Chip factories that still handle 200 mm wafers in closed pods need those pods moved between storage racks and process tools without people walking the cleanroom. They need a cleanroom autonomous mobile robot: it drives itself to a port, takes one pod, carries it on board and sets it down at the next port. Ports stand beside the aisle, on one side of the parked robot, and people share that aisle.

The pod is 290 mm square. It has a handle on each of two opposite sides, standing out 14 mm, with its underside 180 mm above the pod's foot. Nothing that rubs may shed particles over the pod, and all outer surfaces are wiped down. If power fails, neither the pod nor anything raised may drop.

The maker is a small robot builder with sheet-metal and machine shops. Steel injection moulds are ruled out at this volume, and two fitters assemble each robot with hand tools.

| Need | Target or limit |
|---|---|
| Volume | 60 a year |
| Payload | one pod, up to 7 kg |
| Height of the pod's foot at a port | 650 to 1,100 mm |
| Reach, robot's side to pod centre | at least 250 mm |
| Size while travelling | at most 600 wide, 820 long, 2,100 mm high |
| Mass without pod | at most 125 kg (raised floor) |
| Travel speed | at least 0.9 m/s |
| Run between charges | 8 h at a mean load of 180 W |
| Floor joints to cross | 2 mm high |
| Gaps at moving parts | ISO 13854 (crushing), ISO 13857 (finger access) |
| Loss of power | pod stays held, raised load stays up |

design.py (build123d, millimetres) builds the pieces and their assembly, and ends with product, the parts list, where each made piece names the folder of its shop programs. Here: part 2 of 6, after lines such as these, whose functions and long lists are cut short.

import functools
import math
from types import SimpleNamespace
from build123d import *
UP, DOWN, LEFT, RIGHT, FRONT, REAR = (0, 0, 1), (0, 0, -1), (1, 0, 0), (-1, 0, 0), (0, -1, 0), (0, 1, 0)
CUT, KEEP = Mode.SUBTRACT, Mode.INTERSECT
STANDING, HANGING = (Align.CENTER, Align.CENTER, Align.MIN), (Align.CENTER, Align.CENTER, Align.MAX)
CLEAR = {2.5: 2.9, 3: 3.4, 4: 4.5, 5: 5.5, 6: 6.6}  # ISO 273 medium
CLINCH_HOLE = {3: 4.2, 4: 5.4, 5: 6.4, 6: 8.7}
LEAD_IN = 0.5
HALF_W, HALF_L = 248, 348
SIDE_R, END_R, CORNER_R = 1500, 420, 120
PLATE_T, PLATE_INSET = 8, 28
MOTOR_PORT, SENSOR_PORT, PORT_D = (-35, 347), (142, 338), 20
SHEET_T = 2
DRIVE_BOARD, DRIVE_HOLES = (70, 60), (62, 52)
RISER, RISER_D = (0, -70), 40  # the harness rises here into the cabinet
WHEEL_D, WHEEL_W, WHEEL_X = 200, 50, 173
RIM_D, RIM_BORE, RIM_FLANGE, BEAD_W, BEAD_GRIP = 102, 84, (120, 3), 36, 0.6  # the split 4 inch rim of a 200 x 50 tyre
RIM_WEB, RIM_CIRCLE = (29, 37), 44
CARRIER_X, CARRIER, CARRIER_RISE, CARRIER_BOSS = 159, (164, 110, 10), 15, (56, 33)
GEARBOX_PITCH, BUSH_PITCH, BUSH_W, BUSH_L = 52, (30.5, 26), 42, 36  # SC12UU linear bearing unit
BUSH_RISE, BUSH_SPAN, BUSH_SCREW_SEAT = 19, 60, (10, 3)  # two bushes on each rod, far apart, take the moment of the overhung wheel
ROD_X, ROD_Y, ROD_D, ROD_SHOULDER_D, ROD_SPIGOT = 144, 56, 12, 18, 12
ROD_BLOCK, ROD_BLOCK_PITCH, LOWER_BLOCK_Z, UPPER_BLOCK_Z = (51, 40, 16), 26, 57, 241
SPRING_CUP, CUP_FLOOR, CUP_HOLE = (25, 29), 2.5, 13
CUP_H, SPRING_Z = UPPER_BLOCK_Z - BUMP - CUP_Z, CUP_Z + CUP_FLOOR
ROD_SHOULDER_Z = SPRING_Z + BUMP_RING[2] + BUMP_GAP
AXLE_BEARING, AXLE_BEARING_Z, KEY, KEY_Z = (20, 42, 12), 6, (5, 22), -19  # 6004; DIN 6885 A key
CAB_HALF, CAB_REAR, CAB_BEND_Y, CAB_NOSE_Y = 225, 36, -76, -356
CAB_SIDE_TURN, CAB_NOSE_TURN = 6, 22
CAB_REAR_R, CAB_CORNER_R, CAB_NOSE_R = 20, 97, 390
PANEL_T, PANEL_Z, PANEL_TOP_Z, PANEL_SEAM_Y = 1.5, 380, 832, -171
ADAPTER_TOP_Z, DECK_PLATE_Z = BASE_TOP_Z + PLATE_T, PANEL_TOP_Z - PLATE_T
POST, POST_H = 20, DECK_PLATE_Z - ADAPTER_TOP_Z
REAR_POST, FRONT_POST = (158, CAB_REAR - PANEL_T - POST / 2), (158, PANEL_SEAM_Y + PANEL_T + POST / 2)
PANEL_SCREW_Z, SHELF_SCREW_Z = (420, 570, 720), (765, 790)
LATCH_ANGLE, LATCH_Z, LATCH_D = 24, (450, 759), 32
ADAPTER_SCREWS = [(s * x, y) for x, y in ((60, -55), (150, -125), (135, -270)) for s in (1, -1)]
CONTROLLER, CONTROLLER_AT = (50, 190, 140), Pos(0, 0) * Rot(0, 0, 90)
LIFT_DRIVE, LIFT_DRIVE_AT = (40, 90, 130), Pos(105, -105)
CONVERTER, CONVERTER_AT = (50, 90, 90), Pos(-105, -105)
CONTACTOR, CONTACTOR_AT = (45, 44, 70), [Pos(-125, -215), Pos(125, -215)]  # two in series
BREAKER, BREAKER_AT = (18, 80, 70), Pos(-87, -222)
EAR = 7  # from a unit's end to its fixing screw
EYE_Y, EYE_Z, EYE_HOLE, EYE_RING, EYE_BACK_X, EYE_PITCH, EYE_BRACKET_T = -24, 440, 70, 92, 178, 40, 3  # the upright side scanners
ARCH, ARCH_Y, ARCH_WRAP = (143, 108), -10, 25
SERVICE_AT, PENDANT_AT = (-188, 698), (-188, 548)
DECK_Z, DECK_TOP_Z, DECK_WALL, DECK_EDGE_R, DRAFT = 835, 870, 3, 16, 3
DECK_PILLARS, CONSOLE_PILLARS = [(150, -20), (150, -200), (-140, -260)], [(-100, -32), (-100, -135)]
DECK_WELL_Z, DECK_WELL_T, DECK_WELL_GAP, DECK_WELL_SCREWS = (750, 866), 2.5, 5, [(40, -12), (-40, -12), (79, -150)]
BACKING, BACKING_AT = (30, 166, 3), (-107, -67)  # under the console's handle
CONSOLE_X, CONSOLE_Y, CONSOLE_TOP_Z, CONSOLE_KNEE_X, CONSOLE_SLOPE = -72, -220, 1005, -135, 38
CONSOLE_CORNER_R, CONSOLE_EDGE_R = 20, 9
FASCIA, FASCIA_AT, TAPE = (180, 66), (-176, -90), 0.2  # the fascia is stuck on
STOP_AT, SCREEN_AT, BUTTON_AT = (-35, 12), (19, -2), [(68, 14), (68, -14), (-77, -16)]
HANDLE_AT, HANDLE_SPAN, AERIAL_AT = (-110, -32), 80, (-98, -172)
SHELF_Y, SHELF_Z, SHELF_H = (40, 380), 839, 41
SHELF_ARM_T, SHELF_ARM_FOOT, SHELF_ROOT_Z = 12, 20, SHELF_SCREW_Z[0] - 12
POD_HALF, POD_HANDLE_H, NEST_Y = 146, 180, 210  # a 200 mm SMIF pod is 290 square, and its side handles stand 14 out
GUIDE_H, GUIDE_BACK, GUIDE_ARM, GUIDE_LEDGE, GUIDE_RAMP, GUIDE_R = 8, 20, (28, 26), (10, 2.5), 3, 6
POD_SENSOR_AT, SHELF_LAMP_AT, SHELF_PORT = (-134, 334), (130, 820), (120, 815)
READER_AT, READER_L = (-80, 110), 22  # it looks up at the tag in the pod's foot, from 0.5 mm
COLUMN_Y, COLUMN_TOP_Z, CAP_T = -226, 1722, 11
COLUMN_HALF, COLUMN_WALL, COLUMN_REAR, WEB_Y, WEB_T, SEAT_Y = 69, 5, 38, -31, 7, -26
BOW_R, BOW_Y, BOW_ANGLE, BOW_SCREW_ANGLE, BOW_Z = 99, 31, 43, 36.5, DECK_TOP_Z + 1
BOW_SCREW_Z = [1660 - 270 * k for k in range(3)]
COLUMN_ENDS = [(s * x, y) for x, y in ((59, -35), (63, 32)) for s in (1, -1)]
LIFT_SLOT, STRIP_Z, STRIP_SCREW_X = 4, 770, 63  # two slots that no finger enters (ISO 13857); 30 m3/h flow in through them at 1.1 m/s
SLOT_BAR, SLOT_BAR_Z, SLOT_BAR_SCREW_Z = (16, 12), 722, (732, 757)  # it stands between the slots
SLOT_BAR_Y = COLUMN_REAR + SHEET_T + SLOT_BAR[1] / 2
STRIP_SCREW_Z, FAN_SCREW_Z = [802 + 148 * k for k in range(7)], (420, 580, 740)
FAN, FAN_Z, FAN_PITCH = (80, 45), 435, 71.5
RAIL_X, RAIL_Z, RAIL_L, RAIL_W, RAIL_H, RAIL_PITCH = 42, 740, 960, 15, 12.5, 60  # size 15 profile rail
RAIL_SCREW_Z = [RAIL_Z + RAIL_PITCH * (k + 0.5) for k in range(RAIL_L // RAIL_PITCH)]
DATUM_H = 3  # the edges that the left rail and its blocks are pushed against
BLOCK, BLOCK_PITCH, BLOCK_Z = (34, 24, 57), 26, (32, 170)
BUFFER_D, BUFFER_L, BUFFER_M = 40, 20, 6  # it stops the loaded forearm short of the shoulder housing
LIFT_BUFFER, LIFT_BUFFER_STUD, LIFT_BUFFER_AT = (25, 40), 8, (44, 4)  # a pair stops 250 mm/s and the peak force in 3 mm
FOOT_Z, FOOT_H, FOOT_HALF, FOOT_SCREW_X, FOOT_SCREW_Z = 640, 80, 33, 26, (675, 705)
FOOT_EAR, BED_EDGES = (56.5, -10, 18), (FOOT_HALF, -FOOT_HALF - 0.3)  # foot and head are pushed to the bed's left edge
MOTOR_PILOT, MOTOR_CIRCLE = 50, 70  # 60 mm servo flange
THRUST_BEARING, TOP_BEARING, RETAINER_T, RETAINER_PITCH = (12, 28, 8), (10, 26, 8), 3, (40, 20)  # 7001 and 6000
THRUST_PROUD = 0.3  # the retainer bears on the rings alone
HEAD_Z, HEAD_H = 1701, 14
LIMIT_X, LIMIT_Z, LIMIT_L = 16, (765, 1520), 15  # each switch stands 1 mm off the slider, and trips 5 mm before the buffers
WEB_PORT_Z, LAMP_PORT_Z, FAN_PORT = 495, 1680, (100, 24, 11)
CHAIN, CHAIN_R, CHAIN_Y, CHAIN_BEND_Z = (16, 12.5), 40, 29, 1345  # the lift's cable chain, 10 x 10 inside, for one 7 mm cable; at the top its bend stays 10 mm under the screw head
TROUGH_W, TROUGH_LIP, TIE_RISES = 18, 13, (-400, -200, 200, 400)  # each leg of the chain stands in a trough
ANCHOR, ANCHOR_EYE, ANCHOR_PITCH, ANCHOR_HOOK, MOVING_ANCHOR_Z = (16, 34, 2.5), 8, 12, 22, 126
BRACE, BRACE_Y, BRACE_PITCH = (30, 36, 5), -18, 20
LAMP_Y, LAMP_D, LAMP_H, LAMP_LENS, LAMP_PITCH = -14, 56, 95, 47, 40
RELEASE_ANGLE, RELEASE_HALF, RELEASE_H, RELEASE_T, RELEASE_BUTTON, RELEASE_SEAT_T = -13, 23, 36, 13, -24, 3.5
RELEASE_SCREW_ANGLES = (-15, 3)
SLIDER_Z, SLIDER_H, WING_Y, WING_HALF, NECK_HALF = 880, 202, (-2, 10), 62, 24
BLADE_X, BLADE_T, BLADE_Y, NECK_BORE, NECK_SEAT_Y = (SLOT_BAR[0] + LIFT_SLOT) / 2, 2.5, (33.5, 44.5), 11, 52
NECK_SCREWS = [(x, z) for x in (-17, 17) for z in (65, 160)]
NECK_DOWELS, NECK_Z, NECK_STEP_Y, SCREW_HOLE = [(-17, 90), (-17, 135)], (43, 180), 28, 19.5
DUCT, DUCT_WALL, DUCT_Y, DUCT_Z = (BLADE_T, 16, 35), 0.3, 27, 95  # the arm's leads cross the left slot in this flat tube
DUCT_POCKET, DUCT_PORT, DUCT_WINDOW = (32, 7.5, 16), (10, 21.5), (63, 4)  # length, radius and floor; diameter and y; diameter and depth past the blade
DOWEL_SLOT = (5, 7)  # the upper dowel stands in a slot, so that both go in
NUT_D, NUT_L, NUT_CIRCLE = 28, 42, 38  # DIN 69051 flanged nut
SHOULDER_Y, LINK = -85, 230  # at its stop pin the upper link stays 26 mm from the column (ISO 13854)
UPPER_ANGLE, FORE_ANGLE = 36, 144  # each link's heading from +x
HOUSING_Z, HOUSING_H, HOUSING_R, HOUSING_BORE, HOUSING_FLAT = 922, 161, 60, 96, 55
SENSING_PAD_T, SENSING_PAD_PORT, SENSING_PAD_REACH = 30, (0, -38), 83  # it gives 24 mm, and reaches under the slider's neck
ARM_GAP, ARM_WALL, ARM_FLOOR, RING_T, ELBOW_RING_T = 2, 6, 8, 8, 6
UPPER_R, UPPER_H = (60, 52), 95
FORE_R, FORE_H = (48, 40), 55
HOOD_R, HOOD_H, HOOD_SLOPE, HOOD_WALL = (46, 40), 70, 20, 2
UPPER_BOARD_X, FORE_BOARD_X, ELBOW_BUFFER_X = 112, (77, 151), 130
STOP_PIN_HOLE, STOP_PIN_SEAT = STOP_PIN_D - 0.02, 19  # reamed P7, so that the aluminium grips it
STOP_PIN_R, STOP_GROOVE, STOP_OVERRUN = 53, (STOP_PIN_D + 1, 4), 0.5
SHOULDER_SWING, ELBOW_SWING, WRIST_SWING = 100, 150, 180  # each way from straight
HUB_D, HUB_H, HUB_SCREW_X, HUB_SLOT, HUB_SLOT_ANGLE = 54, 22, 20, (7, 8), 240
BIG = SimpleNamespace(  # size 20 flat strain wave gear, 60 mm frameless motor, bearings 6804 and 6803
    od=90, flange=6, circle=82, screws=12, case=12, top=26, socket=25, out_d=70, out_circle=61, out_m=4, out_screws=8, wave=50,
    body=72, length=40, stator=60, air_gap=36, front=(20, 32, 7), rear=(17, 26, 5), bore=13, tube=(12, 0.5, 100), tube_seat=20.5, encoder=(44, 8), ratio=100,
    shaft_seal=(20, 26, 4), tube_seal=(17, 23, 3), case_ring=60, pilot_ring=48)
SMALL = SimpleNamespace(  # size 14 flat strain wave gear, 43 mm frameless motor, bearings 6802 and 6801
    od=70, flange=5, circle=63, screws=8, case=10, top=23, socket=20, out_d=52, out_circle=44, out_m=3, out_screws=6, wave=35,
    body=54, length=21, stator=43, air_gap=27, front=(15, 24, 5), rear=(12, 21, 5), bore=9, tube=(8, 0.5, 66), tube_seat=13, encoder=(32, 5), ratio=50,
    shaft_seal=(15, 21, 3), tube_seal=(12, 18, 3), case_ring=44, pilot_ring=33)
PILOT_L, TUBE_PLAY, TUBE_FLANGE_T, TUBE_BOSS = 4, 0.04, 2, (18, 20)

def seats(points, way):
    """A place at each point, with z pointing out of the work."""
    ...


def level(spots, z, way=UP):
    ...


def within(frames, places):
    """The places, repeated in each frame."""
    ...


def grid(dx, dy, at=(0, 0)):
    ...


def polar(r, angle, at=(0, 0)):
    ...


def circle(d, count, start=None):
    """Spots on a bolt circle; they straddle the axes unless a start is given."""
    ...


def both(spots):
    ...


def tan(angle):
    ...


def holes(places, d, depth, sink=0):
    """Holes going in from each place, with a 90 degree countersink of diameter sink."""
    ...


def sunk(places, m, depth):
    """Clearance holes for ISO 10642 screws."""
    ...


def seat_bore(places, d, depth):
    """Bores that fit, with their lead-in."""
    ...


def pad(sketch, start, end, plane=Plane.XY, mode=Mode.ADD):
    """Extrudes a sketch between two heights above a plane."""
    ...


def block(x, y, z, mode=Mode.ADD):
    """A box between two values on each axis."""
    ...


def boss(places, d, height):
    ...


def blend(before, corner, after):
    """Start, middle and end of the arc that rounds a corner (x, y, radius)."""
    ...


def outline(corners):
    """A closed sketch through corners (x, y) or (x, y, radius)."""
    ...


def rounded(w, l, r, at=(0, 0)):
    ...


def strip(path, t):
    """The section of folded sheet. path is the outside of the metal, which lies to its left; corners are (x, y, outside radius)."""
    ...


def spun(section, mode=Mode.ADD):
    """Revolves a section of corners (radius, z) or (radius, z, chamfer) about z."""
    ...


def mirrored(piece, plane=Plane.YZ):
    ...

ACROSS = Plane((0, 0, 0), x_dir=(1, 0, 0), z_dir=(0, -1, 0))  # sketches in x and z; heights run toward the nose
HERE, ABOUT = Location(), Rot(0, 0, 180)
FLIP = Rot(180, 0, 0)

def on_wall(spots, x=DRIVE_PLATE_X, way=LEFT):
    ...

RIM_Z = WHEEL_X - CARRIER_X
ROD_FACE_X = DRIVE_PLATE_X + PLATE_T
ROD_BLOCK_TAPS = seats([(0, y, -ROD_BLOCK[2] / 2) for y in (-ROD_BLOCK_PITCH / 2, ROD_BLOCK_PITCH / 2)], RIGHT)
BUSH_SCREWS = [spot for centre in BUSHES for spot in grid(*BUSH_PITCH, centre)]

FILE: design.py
def make_rod_block():
    """z = 0 is the face that the guide rod enters."""
    l, w, h = ROD_BLOCK
    with BuildPart() as part:
        block((0, l), (-w / 2, w / 2), (-h, 0))
        chamfer(part.edges().filter_by(Axis.Z).group_by(Axis.X)[-1], 8)
        seat_bore([Pos(ROD_X - ROD_FACE_X, 0)], ROD_D, ROD_SPIGOT)
        holes(ROD_BLOCK_TAPS, 5, 16)
    return part.part


def make_guide_rod():
    """The bump ring meets its shoulder, and its thick end guides the spring."""
    r, big = (ROD_D - 0.02) / 2, ROD_SHOULDER_D / 2
    shoulder, top = ROD_SHOULDER_Z - LOWER_BLOCK_Z, UPPER_BLOCK_Z - LOWER_BLOCK_Z
    with BuildPart() as part:
        spun([(0, -ROD_SPIGOT), (r, -ROD_SPIGOT, 1), (r, shoulder), (big, shoulder, LEAD_IN), (big, top, LEAD_IN), (r, top), (r, top + ROD_SPIGOT - 1, 1), (0, top + ROD_SPIGOT - 1)])
    return part.part


def make_spring_cup():
    """Seats spring and bump ring on the bush and catches their dust; its rim ends the travel before the ring is overloaded."""
    bore, r = (d / 2 for d in SPRING_CUP)
    with BuildPart() as part:
        spun([(CUP_HOLE / 2, 0), (r, 0, LEAD_IN), (r, CUP_H), (bore, CUP_H, LEAD_IN), (bore, CUP_FLOOR), (CUP_HOLE / 2, CUP_FLOOR)])
    return part.part


def make_wheel_carrier():
    """Each linear bush is pushed against a rib, so that all four are in line and parallel; the rods' blocks then take their places from them."""
    (w, l, t), rib = CARRIER, ROD_Y + BUSH_W / 2
    with BuildPart() as part:
        pad(rounded(w, l, 4, (0, CARRIER_RISE)), -DATUM_H, t)
        block((-rib, rib), (-l, l), (-DATUM_H, 0), CUT)
        boss([HERE], *CARRIER_BOSS)
        seat_bore([FLIP], AXLE_BEARING[1], AXLE_BEARING_Z + 2 * AXLE_BEARING[2])
        holes([FLIP], AXLE_BEARING[1] - 6, CARRIER_BOSS[1])
        holes(level(grid(GEARBOX_PITCH, GEARBOX_PITCH), t), CLEAR[5], t)
        holes(level(BUSH_SCREWS, t), CLEAR[5], t)
        holes(level(BUSH_SCREWS, t), *BUSH_SCREW_SEAT)
    return part.part


AXLE_RELIEF = (18.4, 2)  # behind the M20 x 1 thread for a KM4 lock nut
AXLE_END_D, AXLE_FLANGE = 14, (60, 8)


def key_outline():
    return rounded(KEY[1], KEY[0], KEY[0] / 2, (-KEY_Z, 0))


KEY_PLANE = Plane((0, 0, 0), x_dir=DOWN, z_dir=LEFT)


def make_axle():
    r, end, flange = AXLE_BEARING[0] / 2, AXLE_END_D / 2, AXLE_FLANGE[0] / 2
    shoulder, face = AXLE_BEARING_Z + 2 * AXLE_BEARING[2], RIM_Z + RIM_WEB[0]
    relief, runout, back = AXLE_RELIEF[0] / 2, AXLE_BEARING_Z + 1, face - AXLE_FLANGE[1]
    with BuildPart() as part:
        spun([(0, -34), (end - 0.01, -34, 1), (end - 0.01, 0), (r, 0, 0.7), (r, runout - AXLE_RELIEF[1]), (relief, runout - AXLE_RELIEF[1]), (relief, runout), (r, runout),
              (r, shoulder), (r + 3, shoulder), (r + 3, back), (flange, back, LEAD_IN), (flange, face, LEAD_IN), (r - 0.02, face), (r - 0.02, face + 6, 1), (0, face + 6)])
        pad(key_outline(), end - 3, end + 1, KEY_PLANE, CUT)
        holes(level(circle(RIM_CIRCLE, 4), face), 6, AXLE_FLANGE[1])
    return part.part


BEADS = ((WHEEL_W - BEAD_W) / 2, (WHEEL_W + BEAD_W) / 2)
RIM_SCREWS = circle((RIM_D + RIM_BORE) / 2, 6)


def make_wheel_rim():
    """The tyre is pushed on to its seat, up to the flange; the loose flange closes the other side."""
    r, bore, (inner, outer), hole = RIM_D / 2, RIM_BORE / 2, RIM_WEB, AXLE_BEARING[0] / 2
    flange, (first, last), back = RIM_FLANGE[0] / 2, BEADS, BEADS[0] - RIM_FLANGE[1]
    with BuildPart() as part:
        spun([(hole, inner, LEAD_IN), (bore, inner), (bore, back, LEAD_IN), (flange, back, LEAD_IN), (flange, first, LEAD_IN), (r, first), (r, last, 1), (bore, last, LEAD_IN), (bore, outer), (hole, outer)])
        holes(level(circle(RIM_CIRCLE, 4), outer), CLEAR[6], outer - inner)
        holes(level(RIM_SCREWS, last), 4, 12)
    return part.part


def make_rim_flange():
    d, t = RIM_FLANGE
    with BuildPart() as part:
        Cylinder(d / 2, t, align=STANDING)
        holes([Pos(0, 0, t)], RIM_BORE - 6, t)
        holes(level(RIM_SCREWS, t), CLEAR[4], t)
    return part.part


# ---------------------------------------------------------------- cabinet

def cabinet_line(inset):
    """The left half of the cabinet's plan, from the nose to the rear corner, as corners with their radii."""
    half, bend_y = CAB_HALF - inset, CAB_BEND_Y + inset * tan(CAB_SIDE_TURN / 2)
    nose_y = CAB_NOSE_Y + inset / math.cos(math.radians(CAB_NOSE_TURN))
    x = (half + (nose_y - bend_y) * tan(CAB_SIDE_TURN)) / (1 - tan(CAB_SIDE_TURN) * tan(CAB_NOSE_TURN))
    return [(0, nose_y, CAB_NOSE_R - inset), (x, nose_y + x * tan(CAB_NOSE_TURN), CAB_CORNER_R - inset),
            (half, bend_y, SIDE_R - inset), (half, CAB_REAR - inset, CAB_REAR_R - inset)]


def cabinet_plan(inset):
    left = cabinet_line(inset)
    return outline([*left, *((-x, y, r) for x, y, r in left[:0:-1])])


def flank_x(y, inset=0):
    """The cabinet's half width on the slanted stretch ahead of its widest place."""
    x, bend_y, _ = cabinet_line(inset)[2]
    return x + (y - bend_y) * tan(CAB_SIDE_TURN)


def door_corner():
    nose, corner, bend, _ = cabinet_line(0)
    start, _, _ = blend(bend, corner, nose)
    return polar(CAB_CORNER_R, 180 - CAB_SIDE_TURN, (start.X, start.Y))


LATCH_LINES = [Pos(s * door_corner()[0], door_corner()[1]) * Rot(0, 0, angle) for s, angle in ((1, -LATCH_ANGLE), (-1, 180 + LATCH_ANGLE))]
LATCHES = within(LATCH_LINES, seats([(CAB_CORNER_R, 0, z) for z in LATCH_Z], LEFT))
DOOR_POSTS = [line * Pos(CAB_CORNER_R - PANEL_T - POST / 2, 0) for line in LATCH_LINES]
POSTS = both([REAR_POST, FRONT_POST])
POST_ENDS = POSTS + [(at.position.X, at.position.Y) for at in DOOR_POSTS]
COLUMN = Pos(0, COLUMN_Y)
COLUMN_FEET = [(x, y + COLUMN_Y) for x, y in COLUMN_ENDS]
UNITS = [(CONTROLLER, CONTROLLER_AT), (LIFT_DRIVE, LIFT_DRIVE_AT), (CONVERTER, CONVERTER_AT), *((CONTACTOR, at) for at in CONTACTOR_AT), (BREAKER, BREAKER_AT)]
EAR_SCREWS = [at * Pos(0, s * (size[1] / 2 + EAR)) for size, at in UNITS for s in (1, -1)]
EYE_FEET = [(EYE_BACK_X - 17, EYE_Y + y) for y in (-EYE_PITCH / 2, EYE_PITCH / 2)]
BRACE_FEET = both([(COLUMN_HALF + 19, COLUMN_Y + BRACE_Y + y) for y in (-BRACE_PITCH / 2, BRACE_PITCH / 2)])


def cabinet_plate():
    """The outline of the adapter and of the deck plate, notched for the side panels' front flanges."""
    pad(cabinet_plan(PANEL_T + 1), 0, PLATE_T)
    for s in (1, -1):
        pad(rounded(100, 8, 2, (s * (FRONT_POST[0] + 36), PANEL_SEAM_Y - 1.5)), 0, PLATE_T, mode=CUT)


def make_adapter_plate():
    with BuildPart() as part:
        cabinet_plate()
        holes(level([RISER], PLATE_T), RISER_D, PLATE_T)
        holes(level(ADAPTER_SCREWS, PLATE_T), CLEAR[6], PLATE_T)
        sunk(level(POST_ENDS + COLUMN_FEET, 0, DOWN), 6, PLATE_T)
        holes(within([Pos(0, 0, PLATE_T)], EAR_SCREWS) + level(both(EYE_FEET), PLATE_T), 4, PLATE_T)
    return part.part


DECK_WELL_R = HOUSING_R + DECK_WELL_GAP


def lift_opening(gap, r):
    """What the column and the lowered shoulder housing need in the deck."""
    front, rear = COLUMN_Y + BOW_Y - BOW_R - gap, COLUMN_Y + COLUMN_REAR + 6
    x = COLUMN_HALF + gap
    with BuildSketch() as sketch:
        add(outline([(-x, front), (x, front), (x, rear, 6), (r, rear + 6), (r, SHOULDER_Y + r, r), (-r, SHOULDER_Y + r, r), (-r, rear + 6), (-x, rear, 6)]))
        with BuildSketch(mode=Mode.PRIVATE) as bow:
            with Locations((0, COLUMN_Y + BOW_Y)):
                Circle(BOW_R + gap + 0.5)
                Rectangle(400, 400, align=(Align.CENTER, Align.MIN))
        add(bow.sketch, mode=KEEP)
        fillet([corner for corner in sketch.vertices() if corner.Y < COLUMN_Y and abs(corner.X) > x - 1], 6)
    return sketch.sketch


def make_deck_plate():
    with BuildPart() as part:
        cabinet_plate()
        pad(lift_opening(1, DECK_WELL_R + DECK_WELL_T + 0.5), 0, PLATE_T, mode=CUT)
        pad(rounded(60, 130, 15, (-165, -70)), 0, PLATE_T, mode=CUT)
        pad(rounded(70, 100, 15, (135, -100)), 0, PLATE_T, mode=CUT)
        sunk(level(POST_ENDS, PLATE_T), 6, PLATE_T)
        sunk(level(CONSOLE_PILLARS, 0, DOWN), 6, PLATE_T)
        holes(level(DECK_PILLARS + BRACE_FEET, PLATE_T), 5, PLATE_T)
        holes(level(DECK_WELL_SCREWS, PLATE_T), 4, PLATE_T)
    return part.part


def make_deck_well():
    """Closes the deck under the shoulder housing, and catches what is dropped there; it is open toward the column above a low lip, which goes round the slot bar."""
    (low, high), t, front = DECK_WELL_Z, DECK_WELL_T, COLUMN_Y + COLUMN_REAR + 5
    bar_x, bar_y = SLOT_BAR[0] / 2 + 1.5, COLUMN_Y + SLOT_BAR_Y + SLOT_BAR[1] / 2 + 1.5
    room = lambda r, start: outline([(-r, start), (r, start), (r, SHOULDER_Y + r, r), (-r, SHOULDER_Y + r, r)])
    with BuildPart() as part:
        pad(room(DECK_WELL_R + t, front), low, high)
        for x, y in DECK_WELL_SCREWS:
            pad(rounded(30, 34, 5, (x - math.copysign(8, x), y - 10)), PANEL_TOP_Z, PANEL_TOP_Z + t)
        pad(room(DECK_WELL_R, front + t), low + t, high, mode=CUT)
        block((-bar_x - t, bar_x + t), (front, bar_y + t), (low, low + 15))
        block((-bar_x, bar_x), (front, bar_y), (low, high), CUT)
        pad(room(DECK_WELL_R, front), low + 15, high, mode=CUT)
        holes(level(DECK_WELL_SCREWS, PANEL_TOP_Z + t), CLEAR[4], t)
    return part.part


def post_ends():
    holes([Pos(0, 0, POST_H), FLIP], 6, 16)


def make_frame_post():
    with BuildPart() as part:
        Box(POST, POST, POST_H, align=STANDING)
        post_ends()
        holes(seats([(0, POST / 2, z - ADAPTER_TOP_Z) for z in PANEL_SCREW_Z], REAR), 4, POST)
        holes(seats([(0, POST / 2, z - ADAPTER_TOP_Z) for z in SHELF_SCREW_Z], REAR), 6, POST)
    return part.part


def make_door_post():
    with BuildPart() as part:
        Cylinder(POST / 2, POST_H, align=STANDING)
        post_ends()
        holes(seats([(POST / 2, 0, z - ADAPTER_TOP_Z) for z in LATCH_Z], LEFT), 6, POST)
    return part.part


def on_rear(spots, y=CAB_REAR):
    return seats([(x, y, z) for x, z in spots], REAR)


REAR_PANEL_SCREWS = [(REAR_POST[0], z) for z in PANEL_SCREW_Z]
FRONT_PANEL_SCREWS = [(FRONT_POST[0], z) for z in PANEL_SCREW_Z]
SHELF_SCREWS = [(REAR_POST[0], z) for z in SHELF_SCREW_Z]


@functools.cache
def make_left_panel():
    """Its rear flange is notched for the shelf arm, so that it comes off by its own six screws."""
    _, _, bend, rear = cabinet_line(0)
    with BuildPart() as part:
        pad(strip([(FRONT_POST[0] - 12, PANEL_SEAM_Y), (flank_x(PANEL_SEAM_Y), PANEL_SEAM_Y, 2 * PANEL_T), bend, rear, (REAR_POST[0] - 12, CAB_REAR)], PANEL_T), PANEL_Z, PANEL_TOP_Z)
        holes(seats([(CAB_HALF + 1, EYE_Y, EYE_Z)], LEFT), EYE_HOLE, 6)
        holes(on_rear(REAR_PANEL_SCREWS) + on_rear(FRONT_PANEL_SCREWS, PANEL_SEAM_Y + PANEL_T), CLEAR[4], PANEL_T)
        pad(rounded(2 * REAR_POST[0] + SHELF_ARM_T + 4, 200, 3, (0, SHELF_ROOT_Z + 98)), -CAB_REAR, PANEL_T - CAB_REAR, ACROSS, CUT)
    return part.part


def make_right_panel():
    with BuildPart() as part:
        mirror(make_left_panel(), Plane.YZ)
        holes(on_rear([SERVICE_AT, PENDANT_AT]), 16.5, PANEL_T)
    return part.part


def make_cabinet_door():
    nose, (x, y, r), _, _ = cabinet_line(0)
    edge = PANEL_SEAM_Y - 1
    with BuildPart() as part:
        pad(strip([(-flank_x(edge), edge), (-x, y, r), nose, (x, y, r), (flank_x(edge), edge)], PANEL_T), PANEL_Z, PANEL_TOP_Z)
        holes([at * Pos(0, 0, 1) for at in LATCHES], 8, 4)
    return part.part


def make_rear_panel():
    """It comes off over the hatch and between the shelf arms, and opens the way to the controller, the fan and the lift motor."""
    half, neck, step = REAR_POST[0] + 12, REAR_POST[0] - SHELF_ARM_T / 2 - 2, SHELF_ROOT_Z - 2
    side = [(half, PANEL_Z + 4, 3), (half, step, 3), (neck, step, 3), (neck, PANEL_TOP_Z, 3)]
    with BuildPart() as part:
        pad(outline([*side, *((-x, z, r) for x, z, r in side[::-1])]), 0, PANEL_T)
        holes(level(both(REAR_PANEL_SCREWS), PANEL_T), CLEAR[4], PANEL_T)
        holes(level([SHELF_PORT], PANEL_T), PORT_D, PANEL_T)
        for k in range(-5, 6):  # the lift's filtered air leaves here
            pad(rounded(5, 36, 2.5, (14 * k, PANEL_Z + 36)), 0, PANEL_T, mode=CUT)
    return part.part


EYE_SCREWS = [(y, EYE_Z - ADAPTER_TOP_Z) for y in (-EYE_PITCH / 2, EYE_PITCH / 2)]


def make_scanner_bracket():
    """x = 0 is the face that the side scanner sits on."""
    with BuildPart() as part:
        pad(strip([(-26, 0), (0, 0, 2 * EYE_BRACKET_T), (0, EYE_Z - ADAPTER_TOP_Z + 14)], EYE_BRACKET_T), -30, 30, ACROSS)
        holes(level([(x - EYE_BACK_X, y - EYE_Y) for x, y in EYE_FEET], EYE_BRACKET_T), CLEAR[4], EYE_BRACKET_T)
        holes(on_wall(EYE_SCREWS, 0), CLEAR[4], EYE_BRACKET_T)
    return part.part


@functools.cache
def make_left_surround():
    """The grey arch that carries the side cover's line up round the side scanner."""
    with BuildPart() as part:
        pad(cabinet_plan(-2), PANEL_Z, PANEL_Z + ARCH[1])
        with BuildSketch(mode=Mode.PRIVATE) as arch:
            with Locations((ARCH_Y, PANEL_Z)):
                Ellipse(ARCH[0], ARCH[1] - 0.5)
        pad(arch.sketch, 0, HALF_W, Plane.YZ, KEEP)
        with Locations(Pos(CAB_HALF - CAB_REAR_R, CAB_REAR - CAB_REAR_R) * Rot(0, 0, ARCH_WRAP)):
            Box(2 * HALF_L, HALF_L, DECK_Z, align=(Align.CENTER, Align.MIN, Align.MIN), mode=CUT)
        boss(seats([(CAB_HALF - 10, EYE_Y, EYE_Z)], LEFT), EYE_RING, 17)
        pad(cabinet_plan(0), 0, DECK_Z, mode=CUT)
        holes(seats([(HALF_W, EYE_Y, EYE_Z)], LEFT), EYE_HOLE + 4, 50)
    return part.part


def make_right_surround():
    return mirrored(make_left_surround())


def deck_body(wall, low=DECK_Z):
    """The deck cover's outside, or with a wall the room inside it."""
    with BuildPart() as part:
        extrude(Plane.XY.offset(low) * cabinet_plan(wall + (low - DECK_Z) * tan(DRAFT)), DECK_TOP_Z - wall - low, dir=UP, taper=DRAFT)
        fillet(part.edges().group_by(Axis.Z)[-1], DECK_EDGE_R - wall)
    return part.part


def deck_cutout():
    """Room for the console, the column and the shoulder housing."""
    x, y = CONSOLE_X + 0.5, CONSOLE_Y - 0.5
    with BuildSketch() as sketch:
        add(outline([(-HALF_W, y + 40), (-flank_x(y) + 10, y, 8), (x + 8, y), (x + 8, SHOULDER_Y), (x, SHOULDER_Y + 40), (x, CAB_REAR - 10, 8), (x - 30, CAB_REAR + 20), (-HALF_W, CAB_REAR + 20)]))
        add(lift_opening(1.5, DECK_WELL_R))
    return sketch.sketch


def make_deck_cover():
    with BuildPart() as part:
        add(deck_body(0))
        add(deck_body(DECK_WALL, DECK_Z - 1), mode=CUT)
        pad(deck_cutout(), DECK_Z, DECK_TOP_Z, mode=CUT)
        holes(level(DECK_PILLARS, DECK_TOP_Z), 6, DECK_WALL)
    return part.part


def console_body(wall, low=DECK_Z):
    """The console's outside, or with a wall the room inside it."""
    inset = wall + (low - DECK_Z) * tan(DRAFT)
    _, _, (half, bend_y, _), (_, rear, _) = cabinet_line(inset)
    r, front, top = CONSOLE_CORNER_R - inset, CONSOLE_Y + inset, CONSOLE_TOP_Z - wall
    knee = CONSOLE_KNEE_X + wall * tan(CONSOLE_SLOPE / 2)
    with BuildPart() as part:
        foot = outline([(-half, rear, r), (-half, bend_y, SIDE_R - inset), (-flank_x(front, inset), front, r), (CONSOLE_X - inset, front, r), (CONSOLE_X - inset, rear, r)])
        extrude(Plane.XY.offset(low) * foot, CONSOLE_TOP_Z + 5 - low, dir=UP, taper=DRAFT)
        pad(outline([(0, 0), (0, top), (knee, top, 30 - wall), (knee - 150, top - 150 * tan(CONSOLE_SLOPE)), (knee - 150, 0)]), -HALF_L, HALF_L, ACROSS, KEEP)
        roof = [face for face in part.faces() if face.normal_at().Z > 0.5]
        rim = [edge for face in roof for edge in face.edges() if sum(edge in other.edges() for other in roof) == 1]
        fillet(rim, CONSOLE_EDGE_R - wall)
    return part.part


SLOPE = Location(Plane((*FASCIA_AT, CONSOLE_TOP_Z + (FASCIA_AT[0] - CONSOLE_KNEE_X) * tan(CONSOLE_SLOPE)), x_dir=FRONT, z_dir=(-tan(CONSOLE_SLOPE), 0, 1)))
HANDLE_SCREWS = [(HANDLE_AT[0], HANDLE_AT[1] + y) for y in (-HANDLE_SPAN / 2, HANDLE_SPAN / 2)]


def control_holes(frame, depth):
    holes([frame * Pos(*STOP_AT)], 22.5, depth)
    holes([frame * Pos(*at) for at in [*BUTTON_AT, SCREEN_AT]], 16.5, depth)


def make_console():
    with BuildPart() as part:
        add(console_body(0))
        add(console_body(DECK_WALL, DECK_Z - 1), mode=CUT)
        control_holes(SLOPE, DECK_WALL + 1)
        holes(level(CONSOLE_PILLARS, CONSOLE_TOP_Z), 6, DECK_WALL)
        holes(level(HANDLE_SCREWS, CONSOLE_TOP_Z), CLEAR[4], DECK_WALL)
        holes(level([AERIAL_AT], CONSOLE_TOP_Z), 6.5, DECK_WALL)
    return part.part


BACKING_Z = CONSOLE_TOP_Z - DECK_WALL - BACKING[2]
CONSOLE_POST_H = BACKING_Z - PANEL_TOP_Z


def make_console_post():
    with BuildPart() as part:
        Box(POST, POST, CONSOLE_POST_H, align=STANDING)
        holes([Pos(0, 0, CONSOLE_POST_H)], 5, 14)
        holes([FLIP], 6, 16)
    return part.part


def make_console_backing():
    """Leads a pull on the handle past the plastic and into the two posts."""
    w, l, t = BACKING
    with BuildPart() as part:
        pad(rounded(w, l, 6, BACKING_AT), 0, t)
        holes(level(CONSOLE_PILLARS, t), CLEAR[5], t)
        holes(level(HANDLE_SCREWS, t), CLEAR[4], t)
    return part.part


def make_fascia():
    with BuildPart() as part:
        pad(rounded(*FASCIA, 6), 0, PANEL_T)
        control_holes(Pos(0, 0, PANEL_T), PANEL_T)
    return part.part


POD_GUIDE_Y = [NEST_Y + s * (POD_HALF - GUIDE_R) for s in (-1, 1)]
POD_GUIDES = both([(REAR_POST[0], y) for y in POD_GUIDE_Y])


def make_shelf():
    """z = 0 is its top."""
    bend, (start, end) = 2 * SHEET_T, SHELF_Y
    with BuildPart() as part:
        pad(strip([(CAB_HALF, -SHELF_H), (CAB_HALF, 0, bend), (-CAB_HALF, 0, bend), (-CAB_HALF, -SHELF_H)], SHEET_T), -end + bend + 2, -start, ACROSS)
        pad(strip([(end, -SHELF_H), (end, 0, bend), (end - 20, 0)], SHEET_T), -CAB_HALF + bend + 2, CAB_HALF - bend - 2, Plane.YZ)
        for s in (1, -1):
            block((s * CAB_HALF, s * (CAB_HALF - SHEET_T)), (end - 20, end), (-SHELF_H, -bend - 2))
        fillet([edge for edge in part.edges().group_by(Axis.Z)[0] if edge.length < SHEET_T + 0.1], 5)
        holes(level(POD_GUIDES, 0), CLEAR[5], SHEET_T)
        holes(level([POD_SENSOR_AT, READER_AT], 0), 16.5, SHEET_T)
        holes(on_wall([(SHELF_LAMP_AT[0], SHELF_LAMP_AT[1] - SHELF_Z)], -CAB_HALF, RIGHT), 8.3, SHEET_T)
    return part.part


def make_shelf_arm():
    """Drawn in y and z, as it stands; its foot is screwed to the post from the rear."""
    root, top, tip = CAB_REAR - PANEL_T, SHELF_Z - SHEET_T, SHELF_Y[1] - 10
    heel = root + SHELF_ARM_FOOT
    with BuildPart() as part:
        pad(outline([(SHELF_Y[0], top), (root, top - 14), (root, SHELF_ROOT_Z), (heel, SHELF_ROOT_Z, 4), (heel, top - 34, 6), (tip, top - 22, 6), (tip, top)]), 0, SHELF_ARM_T)
        holes(seats([(heel, z, SHELF_ARM_T / 2) for z in SHELF_SCREW_Z], LEFT), CLEAR[6], SHELF_ARM_FOOT)
        holes(seats([(y, top, SHELF_ARM_T / 2) for y in POD_GUIDE_Y], REAR), 5, 14)
    return part.part


def nest(start):
    """The room for the pod in a guide, from y = start to beyond its arms."""
    return rounded(2 * POD_HALF, 36, GUIDE_R, (0, start + 18))

def make_pod_guide():
    """Takes one end of the pod, which slides down the ramps on to its ledge and is then held on all sides; y = 0 on the pod's end."""
    (w, l), (ledge, seat), ramp = GUIDE_ARM, GUIDE_LEDGE, GUIDE_H - GUIDE_RAMP
    with BuildPart() as part:
        pad(rounded(2 * (POD_HALF + w), GUIDE_BACK + l, 4, (0, (l - GUIDE_BACK) / 2)), 0, GUIDE_H)
        pad(nest(ledge), 0, seat, mode=CUT)
        pad(nest(0), seat, ramp, mode=CUT)
        extrude(Plane.XY.offset(ramp) * nest(0), GUIDE_RAMP, dir=UP, taper=-45, mode=CUT)
        sunk(level(both([(REAR_POST[0], GUIDE_R)]), GUIDE_H), 5, GUIDE_H)
    return part.part


# ---------------------------------------------------------------- column and lift, about the ball screw

def on_web(spots, y=WEB_Y - WEB_T):
    return seats([(x, y, z) for x, z in spots], FRONT)


def on_bow(angles, heights, radius=BOW_R):
    """Places on the front cover, by their angle from the nose."""
    return [Location(Plane((*polar(radius, angle - 90, (0, BOW_Y)), z), z_dir=(*polar(1, angle - 90), 0))) for angle in angles for z in heights]


BOW_SCREWS = on_bow((-BOW_SCREW_ANGLE, BOW_SCREW_ANGLE), BOW_SCREW_Z)
RELEASE_SEAT = on_bow([RELEASE_BUTTON], [BOW_Z + RELEASE_H / 2], BOW_R + RELEASE_T)
RELEASE_SCREWS = on_bow(RELEASE_SCREW_ANGLES, [BOW_Z + RELEASE_H / 2])
RAIL_SCREWS = both([(RAIL_X, z) for z in RAIL_SCREW_Z])
LIFT_BUFFERS = both([LIFT_BUFFER_AT])
BLOCK_SCREWS = both([(FOOT_SCREW_X, z) for z in (*FOOT_SCREW_Z, HEAD_Z + HEAD_H / 2)])
STRIP_SCREWS = both([(STRIP_SCREW_X, z) for z in STRIP_SCREW_Z])
FAN_PLATE_SCREWS = both([(STRIP_SCREW_X, z) for z in FAN_SCREW_Z])
LIMITS = [(LIMIT_X, z) for z in LIMIT_Z]
BRACE_SCREWS = [at for s in (1, -1) for at in on_wall([(BRACE_Y + y, PANEL_TOP_Z + 19) for y in (-BRACE_PITCH / 2, BRACE_PITCH / 2)], s * COLUMN_HALF, (s, 0, 0))]
SEAT_EDGES, SEAT_STOCK, EDGE_STOCK = (RAIL_X + RAIL_W / 2, -RAIL_X - RAIL_W / 2 - 0.5), 1, 0.5  # the right rail stands free, and is set from the carriage


def column_section():
    """The extrusion: a channel, open to the rear, with rail pads inside and lips for the front cover outside."""
    inside, pads, ledge = COLUMN_HALF - COLUMN_WALL, SEAT_Y + SEAT_STOCK, SEAT_Y + DATUM_H
    edge, bed = SEAT_EDGES[0] - EDGE_STOCK, FOOT_HALF - EDGE_STOCK
    left = [(50, -60), (COLUMN_HALF, -60), (COLUMN_HALF, COLUMN_REAR, 1), (57, COLUMN_REAR, 1), (57, 26, 1), (inside, 24, 1), (inside, ledge, 1),
            (edge, ledge), (edge, pads), (bed, pads), (bed, WEB_Y + SEAT_STOCK)]
    web = (50, WEB_Y - WEB_T, 1)
    with BuildSketch() as sketch:
        add(outline([web, *left, *((-x, *rest) for x, *rest in [web, *left][::-1])]))
        with BuildSketch(mode=Mode.PRIVATE) as bow:
            with Locations((0, BOW_Y)):
                Circle(BOW_R - PANEL_T)
        add(bow.sketch, mode=KEEP)
    return sketch.sketch


def make_column():
    """The rails' seats, and between them the bed that locates the ball screw's foot and head, are milled in one set-up."""
    with BuildPart() as part:
        pad(column_section(), ADAPTER_TOP_Z, COLUMN_TOP_Z)
        block(SEAT_EDGES, (SEAT_Y, SEAT_Y + DATUM_H), (ADAPTER_TOP_Z, COLUMN_TOP_Z), CUT)
        block(BED_EDGES, (WEB_Y, SEAT_Y), (ADAPTER_TOP_Z, COLUMN_TOP_Z), CUT)
        holes(on_web(RAIL_SCREWS), 4, SEAT_Y - WEB_Y + WEB_T)
        holes(on_web(BLOCK_SCREWS), CLEAR[5], WEB_T)
        holes(on_web(LIMITS), 8, WEB_T)
        holes(on_web([(0, WEB_PORT_Z), (0, LAMP_PORT_Z)]), 20, WEB_T)
        holes([at * Pos(0, 0, 1 - PANEL_T) for at in BOW_SCREWS], 4, 11)
        holes(on_rear(STRIP_SCREWS + FAN_PLATE_SCREWS, COLUMN_REAR), 4, 9)
        holes(BRACE_SCREWS, 5, 9)
        holes(level(COLUMN_ENDS, ADAPTER_TOP_Z, DOWN), 6, 18)
        holes(level(COLUMN_ENDS, COLUMN_TOP_Z), 5, 14)
    return part.part


def bow_band(inner, outer, angle):
    """Part of a ring about the front cover's centre, so far to each side of the nose."""
    with BuildSketch() as sketch:
        with BuildLine():
            arcs = [CenterArc((0, BOW_Y), r, -90 - angle, 2 * angle) for r in (inner, outer)]
            Line(arcs[0] @ 0, arcs[1] @ 0)
            Line(arcs[0] @ 1, arcs[1] @ 1)
        make_face()
    return sketch.sketch


def make_column_cover():
    with BuildPart() as part:
        pad(bow_band(BOW_R - PANEL_T, BOW_R, BOW_ANGLE), BOW_Z, COLUMN_TOP_Z)
        holes([at * Pos(0, 0, 1) for at in BOW_SCREWS], 5, 4)
        holes([at * Pos(0, 0, 1 - RELEASE_T) for at in RELEASE_SEAT], 8, 4)
        holes([at * Pos(0, 0, 1) for at in RELEASE_SCREWS], CLEAR[3], 4)
    return part.part


LAMP_SCREWS = [(x, LAMP_Y) for x in (-LAMP_PITCH / 2, LAMP_PITCH / 2)]
LAMP_PORT = (0, -23)


def make_column_cap():
    """Its tongue holds the slot bar's upper end."""
    rear, tongue = COLUMN_REAR + SHEET_T + 1, SLOT_BAR[0] / 2 + 1
    left = [(COLUMN_HALF + 2, rear - 200), (COLUMN_HALF + 2, rear, 5), (tongue, rear, 8), (tongue, rear + SLOT_BAR[1], 4)]
    with BuildPart() as part:
        pad(outline([*left, *((-x, *rest) for x, *rest in left[::-1])]), 0, CAP_T)
        with Locations((0, BOW_Y)):
            Cylinder(BOW_R, CAP_T, align=STANDING, mode=KEEP)
        chamfer(part.edges().group_by(Axis.Z)[-1], 1.5)
        sunk(level(COLUMN_ENDS, CAP_T), 5, CAP_T)
        sunk(level([(0, SLOT_BAR_Y)], CAP_T), 4, CAP_T)
        holes(level(LAMP_SCREWS, CAP_T), CLEAR[4], CAP_T)
        holes(level([LAMP_PORT], CAP_T), 8, CAP_T)
        holes(level(LIFT_BUFFERS, CAP_T), 6, CAP_T)
    return part.part


STRIP_L, STRIP_MIDDLE_Z, TROUGH_X = COLUMN_TOP_Z - STRIP_Z, (STRIP_Z + COLUMN_TOP_Z) / 2, CHAIN_R + ANCHOR_EYE
ANCHOR_SCREWS = [(0, s * ANCHOR_PITCH / 2) for s in (-1, 1)]


def strip_section():
    """The extrusion: a flat with a round edge at the slot, and behind it a trough that is open toward the slider."""
    edge, t, lip_x, lip_y = BLADE_X + LIFT_SLOT / 2, SHEET_T, TROUGH_X - TROUGH_LIP, COLUMN_REAR - TROUGH_W
    return outline([(edge, COLUMN_REAR, t / 2), (TROUGH_X, COLUMN_REAR, 0.5), (TROUGH_X, lip_y, 0.5), (lip_x, lip_y, t / 2), (lip_x, lip_y - t, t / 2), (TROUGH_X + t, lip_y - t, t),
                    (TROUGH_X + t, COLUMN_REAR, 0.5), (COLUMN_HALF, COLUMN_REAR, 0.5), (COLUMN_HALF, COLUMN_REAR + t, 0.5), (edge, COLUMN_REAR + t, t / 2)])


def make_slot_strip():
    """Two close the column's rear beside the slots, and guide the cable chain; the right one carries its fixed end, and below that the ties of its cable. z = 0 at mid-height."""
    with BuildPart() as part:
        pad(strip_section(), -STRIP_L / 2, STRIP_L / 2)
        holes(on_rear([(STRIP_SCREW_X, z - STRIP_MIDDLE_Z) for z in STRIP_SCREW_Z], COLUMN_REAR + SHEET_T), CLEAR[4], SHEET_T)
        holes(on_wall([(CHAIN_Y, z) for z in (*TIE_RISES, *(z for _, z in ANCHOR_SCREWS))], TROUGH_X + SHEET_T), CLEAR[3], SHEET_T)
    return part.part


SLOT_BAR_SCREWS = [(0, z) for z in SLOT_BAR_SCREW_Z]


def make_slot_bar():
    """It stands through the slider's neck, and the two strips are set from it with a 4 mm gauge; y = 0 in its middle."""
    w, t = SLOT_BAR
    with BuildPart() as part:
        block((-w / 2, w / 2), (-t / 2, t / 2), (SLOT_BAR_Z, COLUMN_TOP_Z))
        sunk(on_rear(SLOT_BAR_SCREWS, t / 2), 4, t)
        holes([Pos(0, 0, COLUMN_TOP_Z)], 4, 13)
    return part.part


FAN_SCREWS = grid(FAN_PITCH, FAN_PITCH, (0, FAN_Z))


def make_fan_plate():
    low, high = ADAPTER_TOP_Z + 1, STRIP_Z - 1
    with BuildPart() as part:
        pad(rounded(2 * COLUMN_HALF, high - low, 2, (0, (low + high) / 2)), 0, SHEET_T)
        holes(level([(0, FAN_Z)], SHEET_T), FAN[0] - 4, SHEET_T)
        pad(rounded(*FAN_PORT, (0, WEB_PORT_Z)), 0, SHEET_T, mode=CUT)
        holes(level(FAN_PLATE_SCREWS + FAN_SCREWS, SHEET_T), CLEAR[4], SHEET_T)
        holes(level(SLOT_BAR_SCREWS, SHEET_T), CLINCH_HOLE[4], SHEET_T)
    return part.part


def make_column_brace():
    """An angle between the deck plate and the column's side; x = 0 on the column."""
    leg, l, t = BRACE
    with BuildPart() as part:
        pad(outline([(0, 0), (leg, 0), (leg, t), (t, t), (t, leg), (0, leg)]), -l / 2, l / 2, ACROSS)
        holes(level([(19, y) for y in (-BRACE_PITCH / 2, BRACE_PITCH / 2)], t), CLEAR[6], t)
        holes(on_wall([(y, 19) for y in (-BRACE_PITCH / 2, BRACE_PITCH / 2)], t), CLEAR[6], t)
    return part.part


RELEASE_BOX = Pos(0, BOW_Y) * Rot(0, 0, RELEASE_ANGLE) * Pos(0, -BOW_Y)


def make_release_box():
    """The yellow box at the column's foot, for the lift's brake release button; drawn on the nose."""
    low, room = BOW_Z, RELEASE_HALF - 4
    inner, outer, top = BOW_R - 1, BOW_R + RELEASE_T - 3, low + RELEASE_H - 3
    with BuildPart() as part:
        pad(bow_band(BOW_R, BOW_R + RELEASE_T, RELEASE_HALF), low, low + RELEASE_H)
        fillet(part.edges().group_by(Axis.Z)[-1].filter_by(GeomType.LINE), 7)
        section = Plane.XZ * outline([(inner, low), (outer, low), (outer, top), (inner, top)])
        revolve(Pos(0, BOW_Y) * Rot(0, 0, -90 - room) * section, Axis((0, BOW_Y), UP), 2 * room, mode=CUT)
        button, *posts = within([RELEASE_BOX.inverse()], RELEASE_SEAT + RELEASE_SCREWS)
        boss(posts, 7, RELEASE_T - 2)
        holes([at * FLIP for at in posts], 2.2, RELEASE_T - 3)
        boss([button * Pos(0, 0, -RELEASE_SEAT_T)], 14, 2)
        holes([button * Pos(0, 0, 1)], 8.3, RELEASE_SEAT_T + 1)
    return part.part


MOTOR_SCREWS = circle(MOTOR_CIRCLE, 4)
THRUST_TOP_Z = FOOT_Z + FOOT_H + THRUST_PROUD
THRUST_Z = THRUST_TOP_Z - 2 * THRUST_BEARING[2]


def make_screw_foot():
    """Carries the lift motor below and the screw's fixed bearings above; the coupling lies behind its window. The lower buffers stand on its ears."""
    x, (tip, front, rear) = FOOT_HALF, FOOT_EAR
    left = [(x, WEB_Y), (x, front, 11), (tip, front, 5), (tip, rear, 5), (x, rear, 11), (x, -WEB_Y)]
    with BuildPart() as part:
        pad(outline([*left, *((-x, *rest) for x, *rest in left[::-1])]), 0, FOOT_H)
        chamfer(part.edges().filter_by(Axis.Z).group_by(Axis.Y)[0], LEAD_IN)
        holes(level(LIFT_BUFFERS, FOOT_H), 6, 12)
        seat_bore([FLIP], MOTOR_PILOT, 4)
        holes([FLIP], 36, THRUST_Z - FOOT_Z - 5)
        holes([Pos(0, 0, FOOT_H)], THRUST_BEARING[1] - 4, 30)
        seat_bore([Pos(0, 0, FOOT_H)], THRUST_BEARING[1], FOOT_Z + FOOT_H - THRUST_Z)
        pad(rounded(30, 36, 6, (0, 34)), WEB_Y, 0, ACROSS, CUT)
        holes(level(MOTOR_SCREWS, 0, DOWN), 5, 14)
        holes(level(grid(*RETAINER_PITCH), FOOT_H), 4, 11)
        holes(on_web([(x, z - FOOT_Z) for x, z in BLOCK_SCREWS[:4]], WEB_Y), 5, 13)
    return part.part


def make_bearing_retainer():
    with BuildPart() as part:
        pad(rounded(RETAINER_PITCH[0] + 14, RETAINER_PITCH[1] + 18, 5), 0, RETAINER_T)
        holes([Pos(0, 0, RETAINER_T)], THRUST_BEARING[1] - 5, RETAINER_T)
        holes(level(grid(*RETAINER_PITCH), RETAINER_T), CLEAR[4], RETAINER_T)
    return part.part


def make_screw_head():
    """The floating bearing slides in its plain bore."""
    x = FOOT_HALF
    with BuildPart() as part:
        pad(outline([(-x, WEB_Y), (x, WEB_Y), (x, -8, 3), (12, 19, 6), (-12, 19, 6), (-x, -8, 3)]), 0, HEAD_H)
        chamfer(part.edges().filter_by(Axis.Z).group_by(Axis.Y)[0], LEAD_IN)
        seat_bore([Pos(0, 0, HEAD_H)], TOP_BEARING[1], HEAD_H)
        holes(level([LAMP_PORT], HEAD_H), 8, HEAD_H)
        holes(on_web(both([(FOOT_SCREW_X, HEAD_H / 2)]), WEB_Y), 5, 13)
    return part.part


NECK_Y = SHOULDER_Y - HOUSING_FLAT - COLUMN_Y
LINEAR_BLOCKS = both([(RAIL_X, z) for z in BLOCK_Z])
WING_SCREWS = [spot for at in LINEAR_BLOCKS for spot in grid(BLOCK_PITCH, BLOCK_PITCH, at)]
NUT_SCREWS = circle(NUT_CIRCLE, 4)


def screw_channel():
    return rounded(20, SLIDER_H - NUT_L + 10, 6, (0, (SLIDER_H + NUT_L + 16) / 2))


BLADE_FACES = (BLADE_X - BLADE_T / 2, BLADE_X + BLADE_T / 2)
DUCT_WINDOW_X = BLADE_FACES[0] - DUCT_WINDOW[1] + DUCT_WINDOW[0] / 2
ANCHOR_TAPS = on_wall([(CHAIN_Y, MOVING_ANCHOR_Z + z) for _, z in ANCHOR_SCREWS], NECK_HALF)


def duct_pocket():
    """The neck's channel is widened here to the left blade's outer face, and the duct is glued to that wall."""
    return rounded(2 * BLADE_X, *DUCT_POCKET[:2], (BLADE_T / 2, DUCT_Z))


def make_slider():
    """Wings on the four rail blocks, a boss for the ball nut, and a neck that is only two blades where it passes the column's slots. The shoulder housing closes its channel round the slot bar."""
    (front, back), (inner, outer) = WING_Y, BLADE_FACES
    with BuildPart() as part:
        block((-WING_HALF, WING_HALF), WING_Y, (0, SLIDER_H))
        block((RAIL_X + BLOCK[0] / 2, WING_HALF), (front - DATUM_H, front), (0, SLIDER_H))
        block((-NECK_HALF, NECK_HALF), (back, NECK_Y), (0, NECK_Z[1]))
        block((-NECK_HALF, NECK_HALF), (-22, front), (0, NUT_L + 3))
        pad(screw_channel(), -back, -front, ACROSS, CUT)
        block((-NECK_HALF, NECK_HALF), (NECK_STEP_Y, NECK_Y), (0, NECK_Z[0]), CUT)
        block((-inner, inner), (BLADE_Y[0], NECK_Y), NECK_Z, CUT)
        for s in (1, -1):
            block((s * outer, s * NECK_HALF), BLADE_Y, NECK_Z, CUT)
        holes(on_rear([(DUCT_WINDOW_X, DUCT_Z)], BLADE_Y[1]), DUCT_WINDOW[0], BLADE_Y[1] - BLADE_Y[0])
        pad(duct_pocket(), -NECK_Y, -DUCT_POCKET[2], ACROSS, CUT)
        holes(on_wall([(DUCT_PORT[1], DUCT_Z)], NECK_HALF), DUCT_PORT[0], NECK_HALF - outer)
        seat_bore([FLIP], NUT_D, NUT_L - 8)
        holes([FLIP], SCREW_HOLE, NUT_L + 10)
        holes(level(NUT_SCREWS, 0, DOWN), 5, 14)
        holes(on_rear(WING_SCREWS, back), CLEAR[4], back - front)
        holes(ANCHOR_TAPS, 3, 9)
        holes(on_web(NECK_SCREWS, front), NECK_BORE, NECK_SEAT_Y - front)
        holes(on_rear(NECK_SCREWS, NECK_Y), CLEAR[6], NECK_Y - NECK_SEAT_Y)
        seat_bore(on_rear(NECK_DOWELS, NECK_Y), 5, 9)
    return part.part


def make_cable_duct():
    """Flush with the left blade, it keeps the leads off the slot's edges. Their contacts pass it one by one, before they go into their plugs."""
    t, w, l = DUCT
    with BuildPart() as part:
        pad(rounded(t, w, t / 2), 0, l)
        pad(rounded(t - 2 * DUCT_WALL, w - 2 * DUCT_WALL, t / 2 - DUCT_WALL), 0, l, mode=CUT)
    return part.part


# ---------------------------------------------------------------- arm

HOUSING = Pos(0, SHOULDER_Y, HOUSING_Z)
UPPER = HOUSING * Pos(0, 0, HOUSING_H + ARM_GAP) * Rot(0, 0, UPPER_ANGLE)
FORE = UPPER * Pos(LINK, 0, -ARM_GAP - FORE_H) * Rot(0, 0, FORE_ANGLE - UPPER_ANGLE)
SHOULDER_DRIVE = HOUSING * Pos(0, 0, HOUSING_H - BIG.socket)
ELBOW_DRIVE = UPPER * Pos(LINK, 0, BIG.socket) * FLIP
WRIST_DRIVE = FORE * Pos(LINK, 0, SMALL.socket) * FLIP
HAND = FORE * Pos(LINK, 0, SMALL.socket - SMALL.top - HUB_H) * Rot(0, 0, -FORE_ANGLE)
BIG_OUTPUTS = [SHOULDER_DRIVE * Rot(0, 0, UPPER_ANGLE), ELBOW_DRIVE * Rot(0, 0, UPPER_ANGLE - FORE_ANGLE)]  # each turned with the link that it carries
SMALL_OUTPUT = WRIST_DRIVE * Rot(0, 0, FORE_ANGLE)
HOUSING_LID_SCREWS = circle(HOUSING_R + HOUSING_BORE / 2, 4)
NECK_RISE = SLIDER_Z - HOUSING_Z
DOWEL_HOLE_AT, DOWEL_SLOT_AT = ((x, z + NECK_RISE) for x, z in NECK_DOWELS)


def socket(frame, size, depth):
    """The seat of a joint drive: pilot bore, room for the motor, and the tapped bolt circle."""
    seat_bore([frame * Pos(0, 0, size.socket)], size.od, size.socket)
    holes([frame], size.body + 2, depth)
    holes(within([frame], level(circle(size.circle, size.screws), 0)), 3, RING_T)


def output_seat(frame, size):
    """Where a link sits on a reducer's output: pilot recess, bolt circle and a hole for the tube flange's boss. z points at the reducer."""
    holes([frame], size.out_d, 1)
    holes(within([frame], level(circle(size.out_circle, size.out_screws), 0)), CLEAR[size.out_m], ARM_FLOOR)
    holes([frame], TUBE_BOSS[0] + 1, ARM_FLOOR)


def make_shoulder_housing():
    floor = HOUSING_H - BIG.socket
    with BuildPart() as part:
        spun([(HOUSING_BORE / 2, 0, LEAD_IN), (HOUSING_R, 0, LEAD_IN), (HOUSING_R, HOUSING_H, LEAD_IN), (0, HOUSING_H), (0, floor - RING_T), (HOUSING_BORE / 2, floor - RING_T)])
        socket(Pos(0, 0, floor), BIG, RING_T)
        block((-HOUSING_R, HOUSING_R), (-HOUSING_R, -HOUSING_FLAT), (0, HOUSING_H), CUT)
        holes(on_web([(x, z + NECK_RISE) for x, z in NECK_SCREWS], -HOUSING_FLAT), 6, 16)
        holes(on_web([DOWEL_HOLE_AT], -HOUSING_FLAT), 5, 12)
        pad(rounded(*DOWEL_SLOT, DOWEL_SLOT[0] / 2, DOWEL_SLOT_AT), HOUSING_FLAT - 12, HOUSING_FLAT, ACROSS, CUT)
        holes(on_web([(0, DUCT_Z + NECK_RISE)], -HOUSING_FLAT), 20, 12)
        holes(level(HOUSING_LID_SCREWS, 0, DOWN), 3, 9)
        holes(level([(0, STOP_PIN_R)], HOUSING_H), STOP_PIN_HOLE, STOP_PIN_SEAT)
    return part.part


def housing_sole():
    """What the housing and the slider's neck cover, seen from below."""
    with BuildSketch() as sketch:
        Circle(HOUSING_R - 0.5)
        add(rounded(2 * NECK_HALF, SENSING_PAD_REACH, 4, (0, -SENSING_PAD_REACH / 2)))
    return sketch.sketch


def make_housing_lid():
    with BuildPart() as part:
        pad(housing_sole(), 0, SHEET_T)
        holes(level(HOUSING_LID_SCREWS, SHEET_T), CLEAR[3], SHEET_T)
        holes(level(grid(*DRIVE_HOLES), SHEET_T), CLINCH_HOLE[3], SHEET_T)
        holes(level([SENSING_PAD_PORT], SHEET_T), 8, SHEET_T)
    return part.part


def link_outline(radii, inset=0):
    """Two circles, a link apart, and their tangents."""
    (a, b), lean = (r - inset for r in radii), math.degrees(math.acos((radii[0] - radii[1]) / LINK))
    with BuildSketch() as sketch:
        with BuildLine():
            root, tip = CenterArc((0, 0), a, lean, 360 - 2 * lean), CenterArc((LINK, 0), b, -lean, 2 * lean)
            Line(root @ 0, tip @ 1)
            Line(root @ 1, tip @ 0)
        make_face()
    return sketch.sketch


def link_pocket(radii, end):
    """The room inside a link, from its root to x = end."""
    with BuildSketch() as sketch:
        add(link_outline(radii, ARM_WALL))
        with Locations((end, 0)):
            Rectangle(2 * LINK, LINK, align=(Align.MAX, Align.CENTER), mode=KEEP)
        fillet(sketch.vertices().group_by(Axis.X)[-1], 16)
    return sketch.sketch


def rim_screws(radii, stations):
    """Spots on the middle of a link's wall: one at its root, and a pair at each station."""
    middle = lambda x: radii[0] + (radii[1] - radii[0]) * x / LINK - ARM_WALL / 2
    return [(-middle(0), 0), *((x, s * middle(x)) for x in stations for s in (1, -1))]


HOOD_SCREWS = [*rim_screws(UPPER_R, (20, 115, 210)), (LINK + UPPER_R[1] - ARM_WALL / 2, 0)]
FORE_LID_SCREWS = rim_screws(FORE_R, (20, 100, 180))


def make_upper_link():
    width, depth = STOP_GROOVE
    with BuildPart() as part:
        pad(link_outline(UPPER_R), 0, UPPER_H)
        pad(link_outline(UPPER_R, ARM_WALL), BIG.socket + ELBOW_RING_T, UPPER_H, mode=CUT)
        pad(link_pocket(UPPER_R, LINK - UPPER_R[1]), ARM_FLOOR, UPPER_H, mode=CUT)
        output_seat(FLIP, BIG)
        socket(UPPER.inverse() * ELBOW_DRIVE, BIG, ELBOW_RING_T)
        with BuildSketch():  # the shoulder's stop pin runs here
            SlotArc(Edge.make_circle(STOP_PIN_R, start_angle=-SHOULDER_SWING - STOP_OVERRUN, end_angle=SHOULDER_SWING + STOP_OVERRUN), width)
        extrude(amount=depth, mode=CUT)
        holes(level(grid(*DRIVE_HOLES, (UPPER_BOARD_X, 0)), ARM_FLOOR), 3, ARM_FLOOR)
        holes(level([(LINK - ELBOW_BUFFER_X, 0)], ARM_FLOOR), BUFFER_M, ARM_FLOOR)
        holes(level(HOOD_SCREWS, UPPER_H), 3, 9)
    return part.part


def hood_body(wall, low=0):
    """The hump of the hood, or with a wall the room inside it."""
    with BuildPart() as part:
        inset = wall / math.cos(math.radians(HOOD_SLOPE)) + low * tan(HOOD_SLOPE)
        extrude(Plane.XY.offset(low) * link_outline(HOOD_R, inset), HOOD_H - wall - low, dir=UP, taper=HOOD_SLOPE)
        fillet(part.edges().group_by(Axis.Z)[-1], 10 - wall)
    return part.part


def make_hood():
    """Closes the upper link, and leaves the cables room to twist above both joints."""
    with BuildPart() as part:
        pad(link_outline(UPPER_R, -0.5), 0, HOOD_WALL)
        add(hood_body(0))
        add(hood_body(HOOD_WALL, -1), mode=CUT)
        holes(level(HOOD_SCREWS, HOOD_WALL), CLEAR[3], HOOD_WALL)
    return part.part


FORE_POCKET_X = LINK - FORE_R[1] - 1
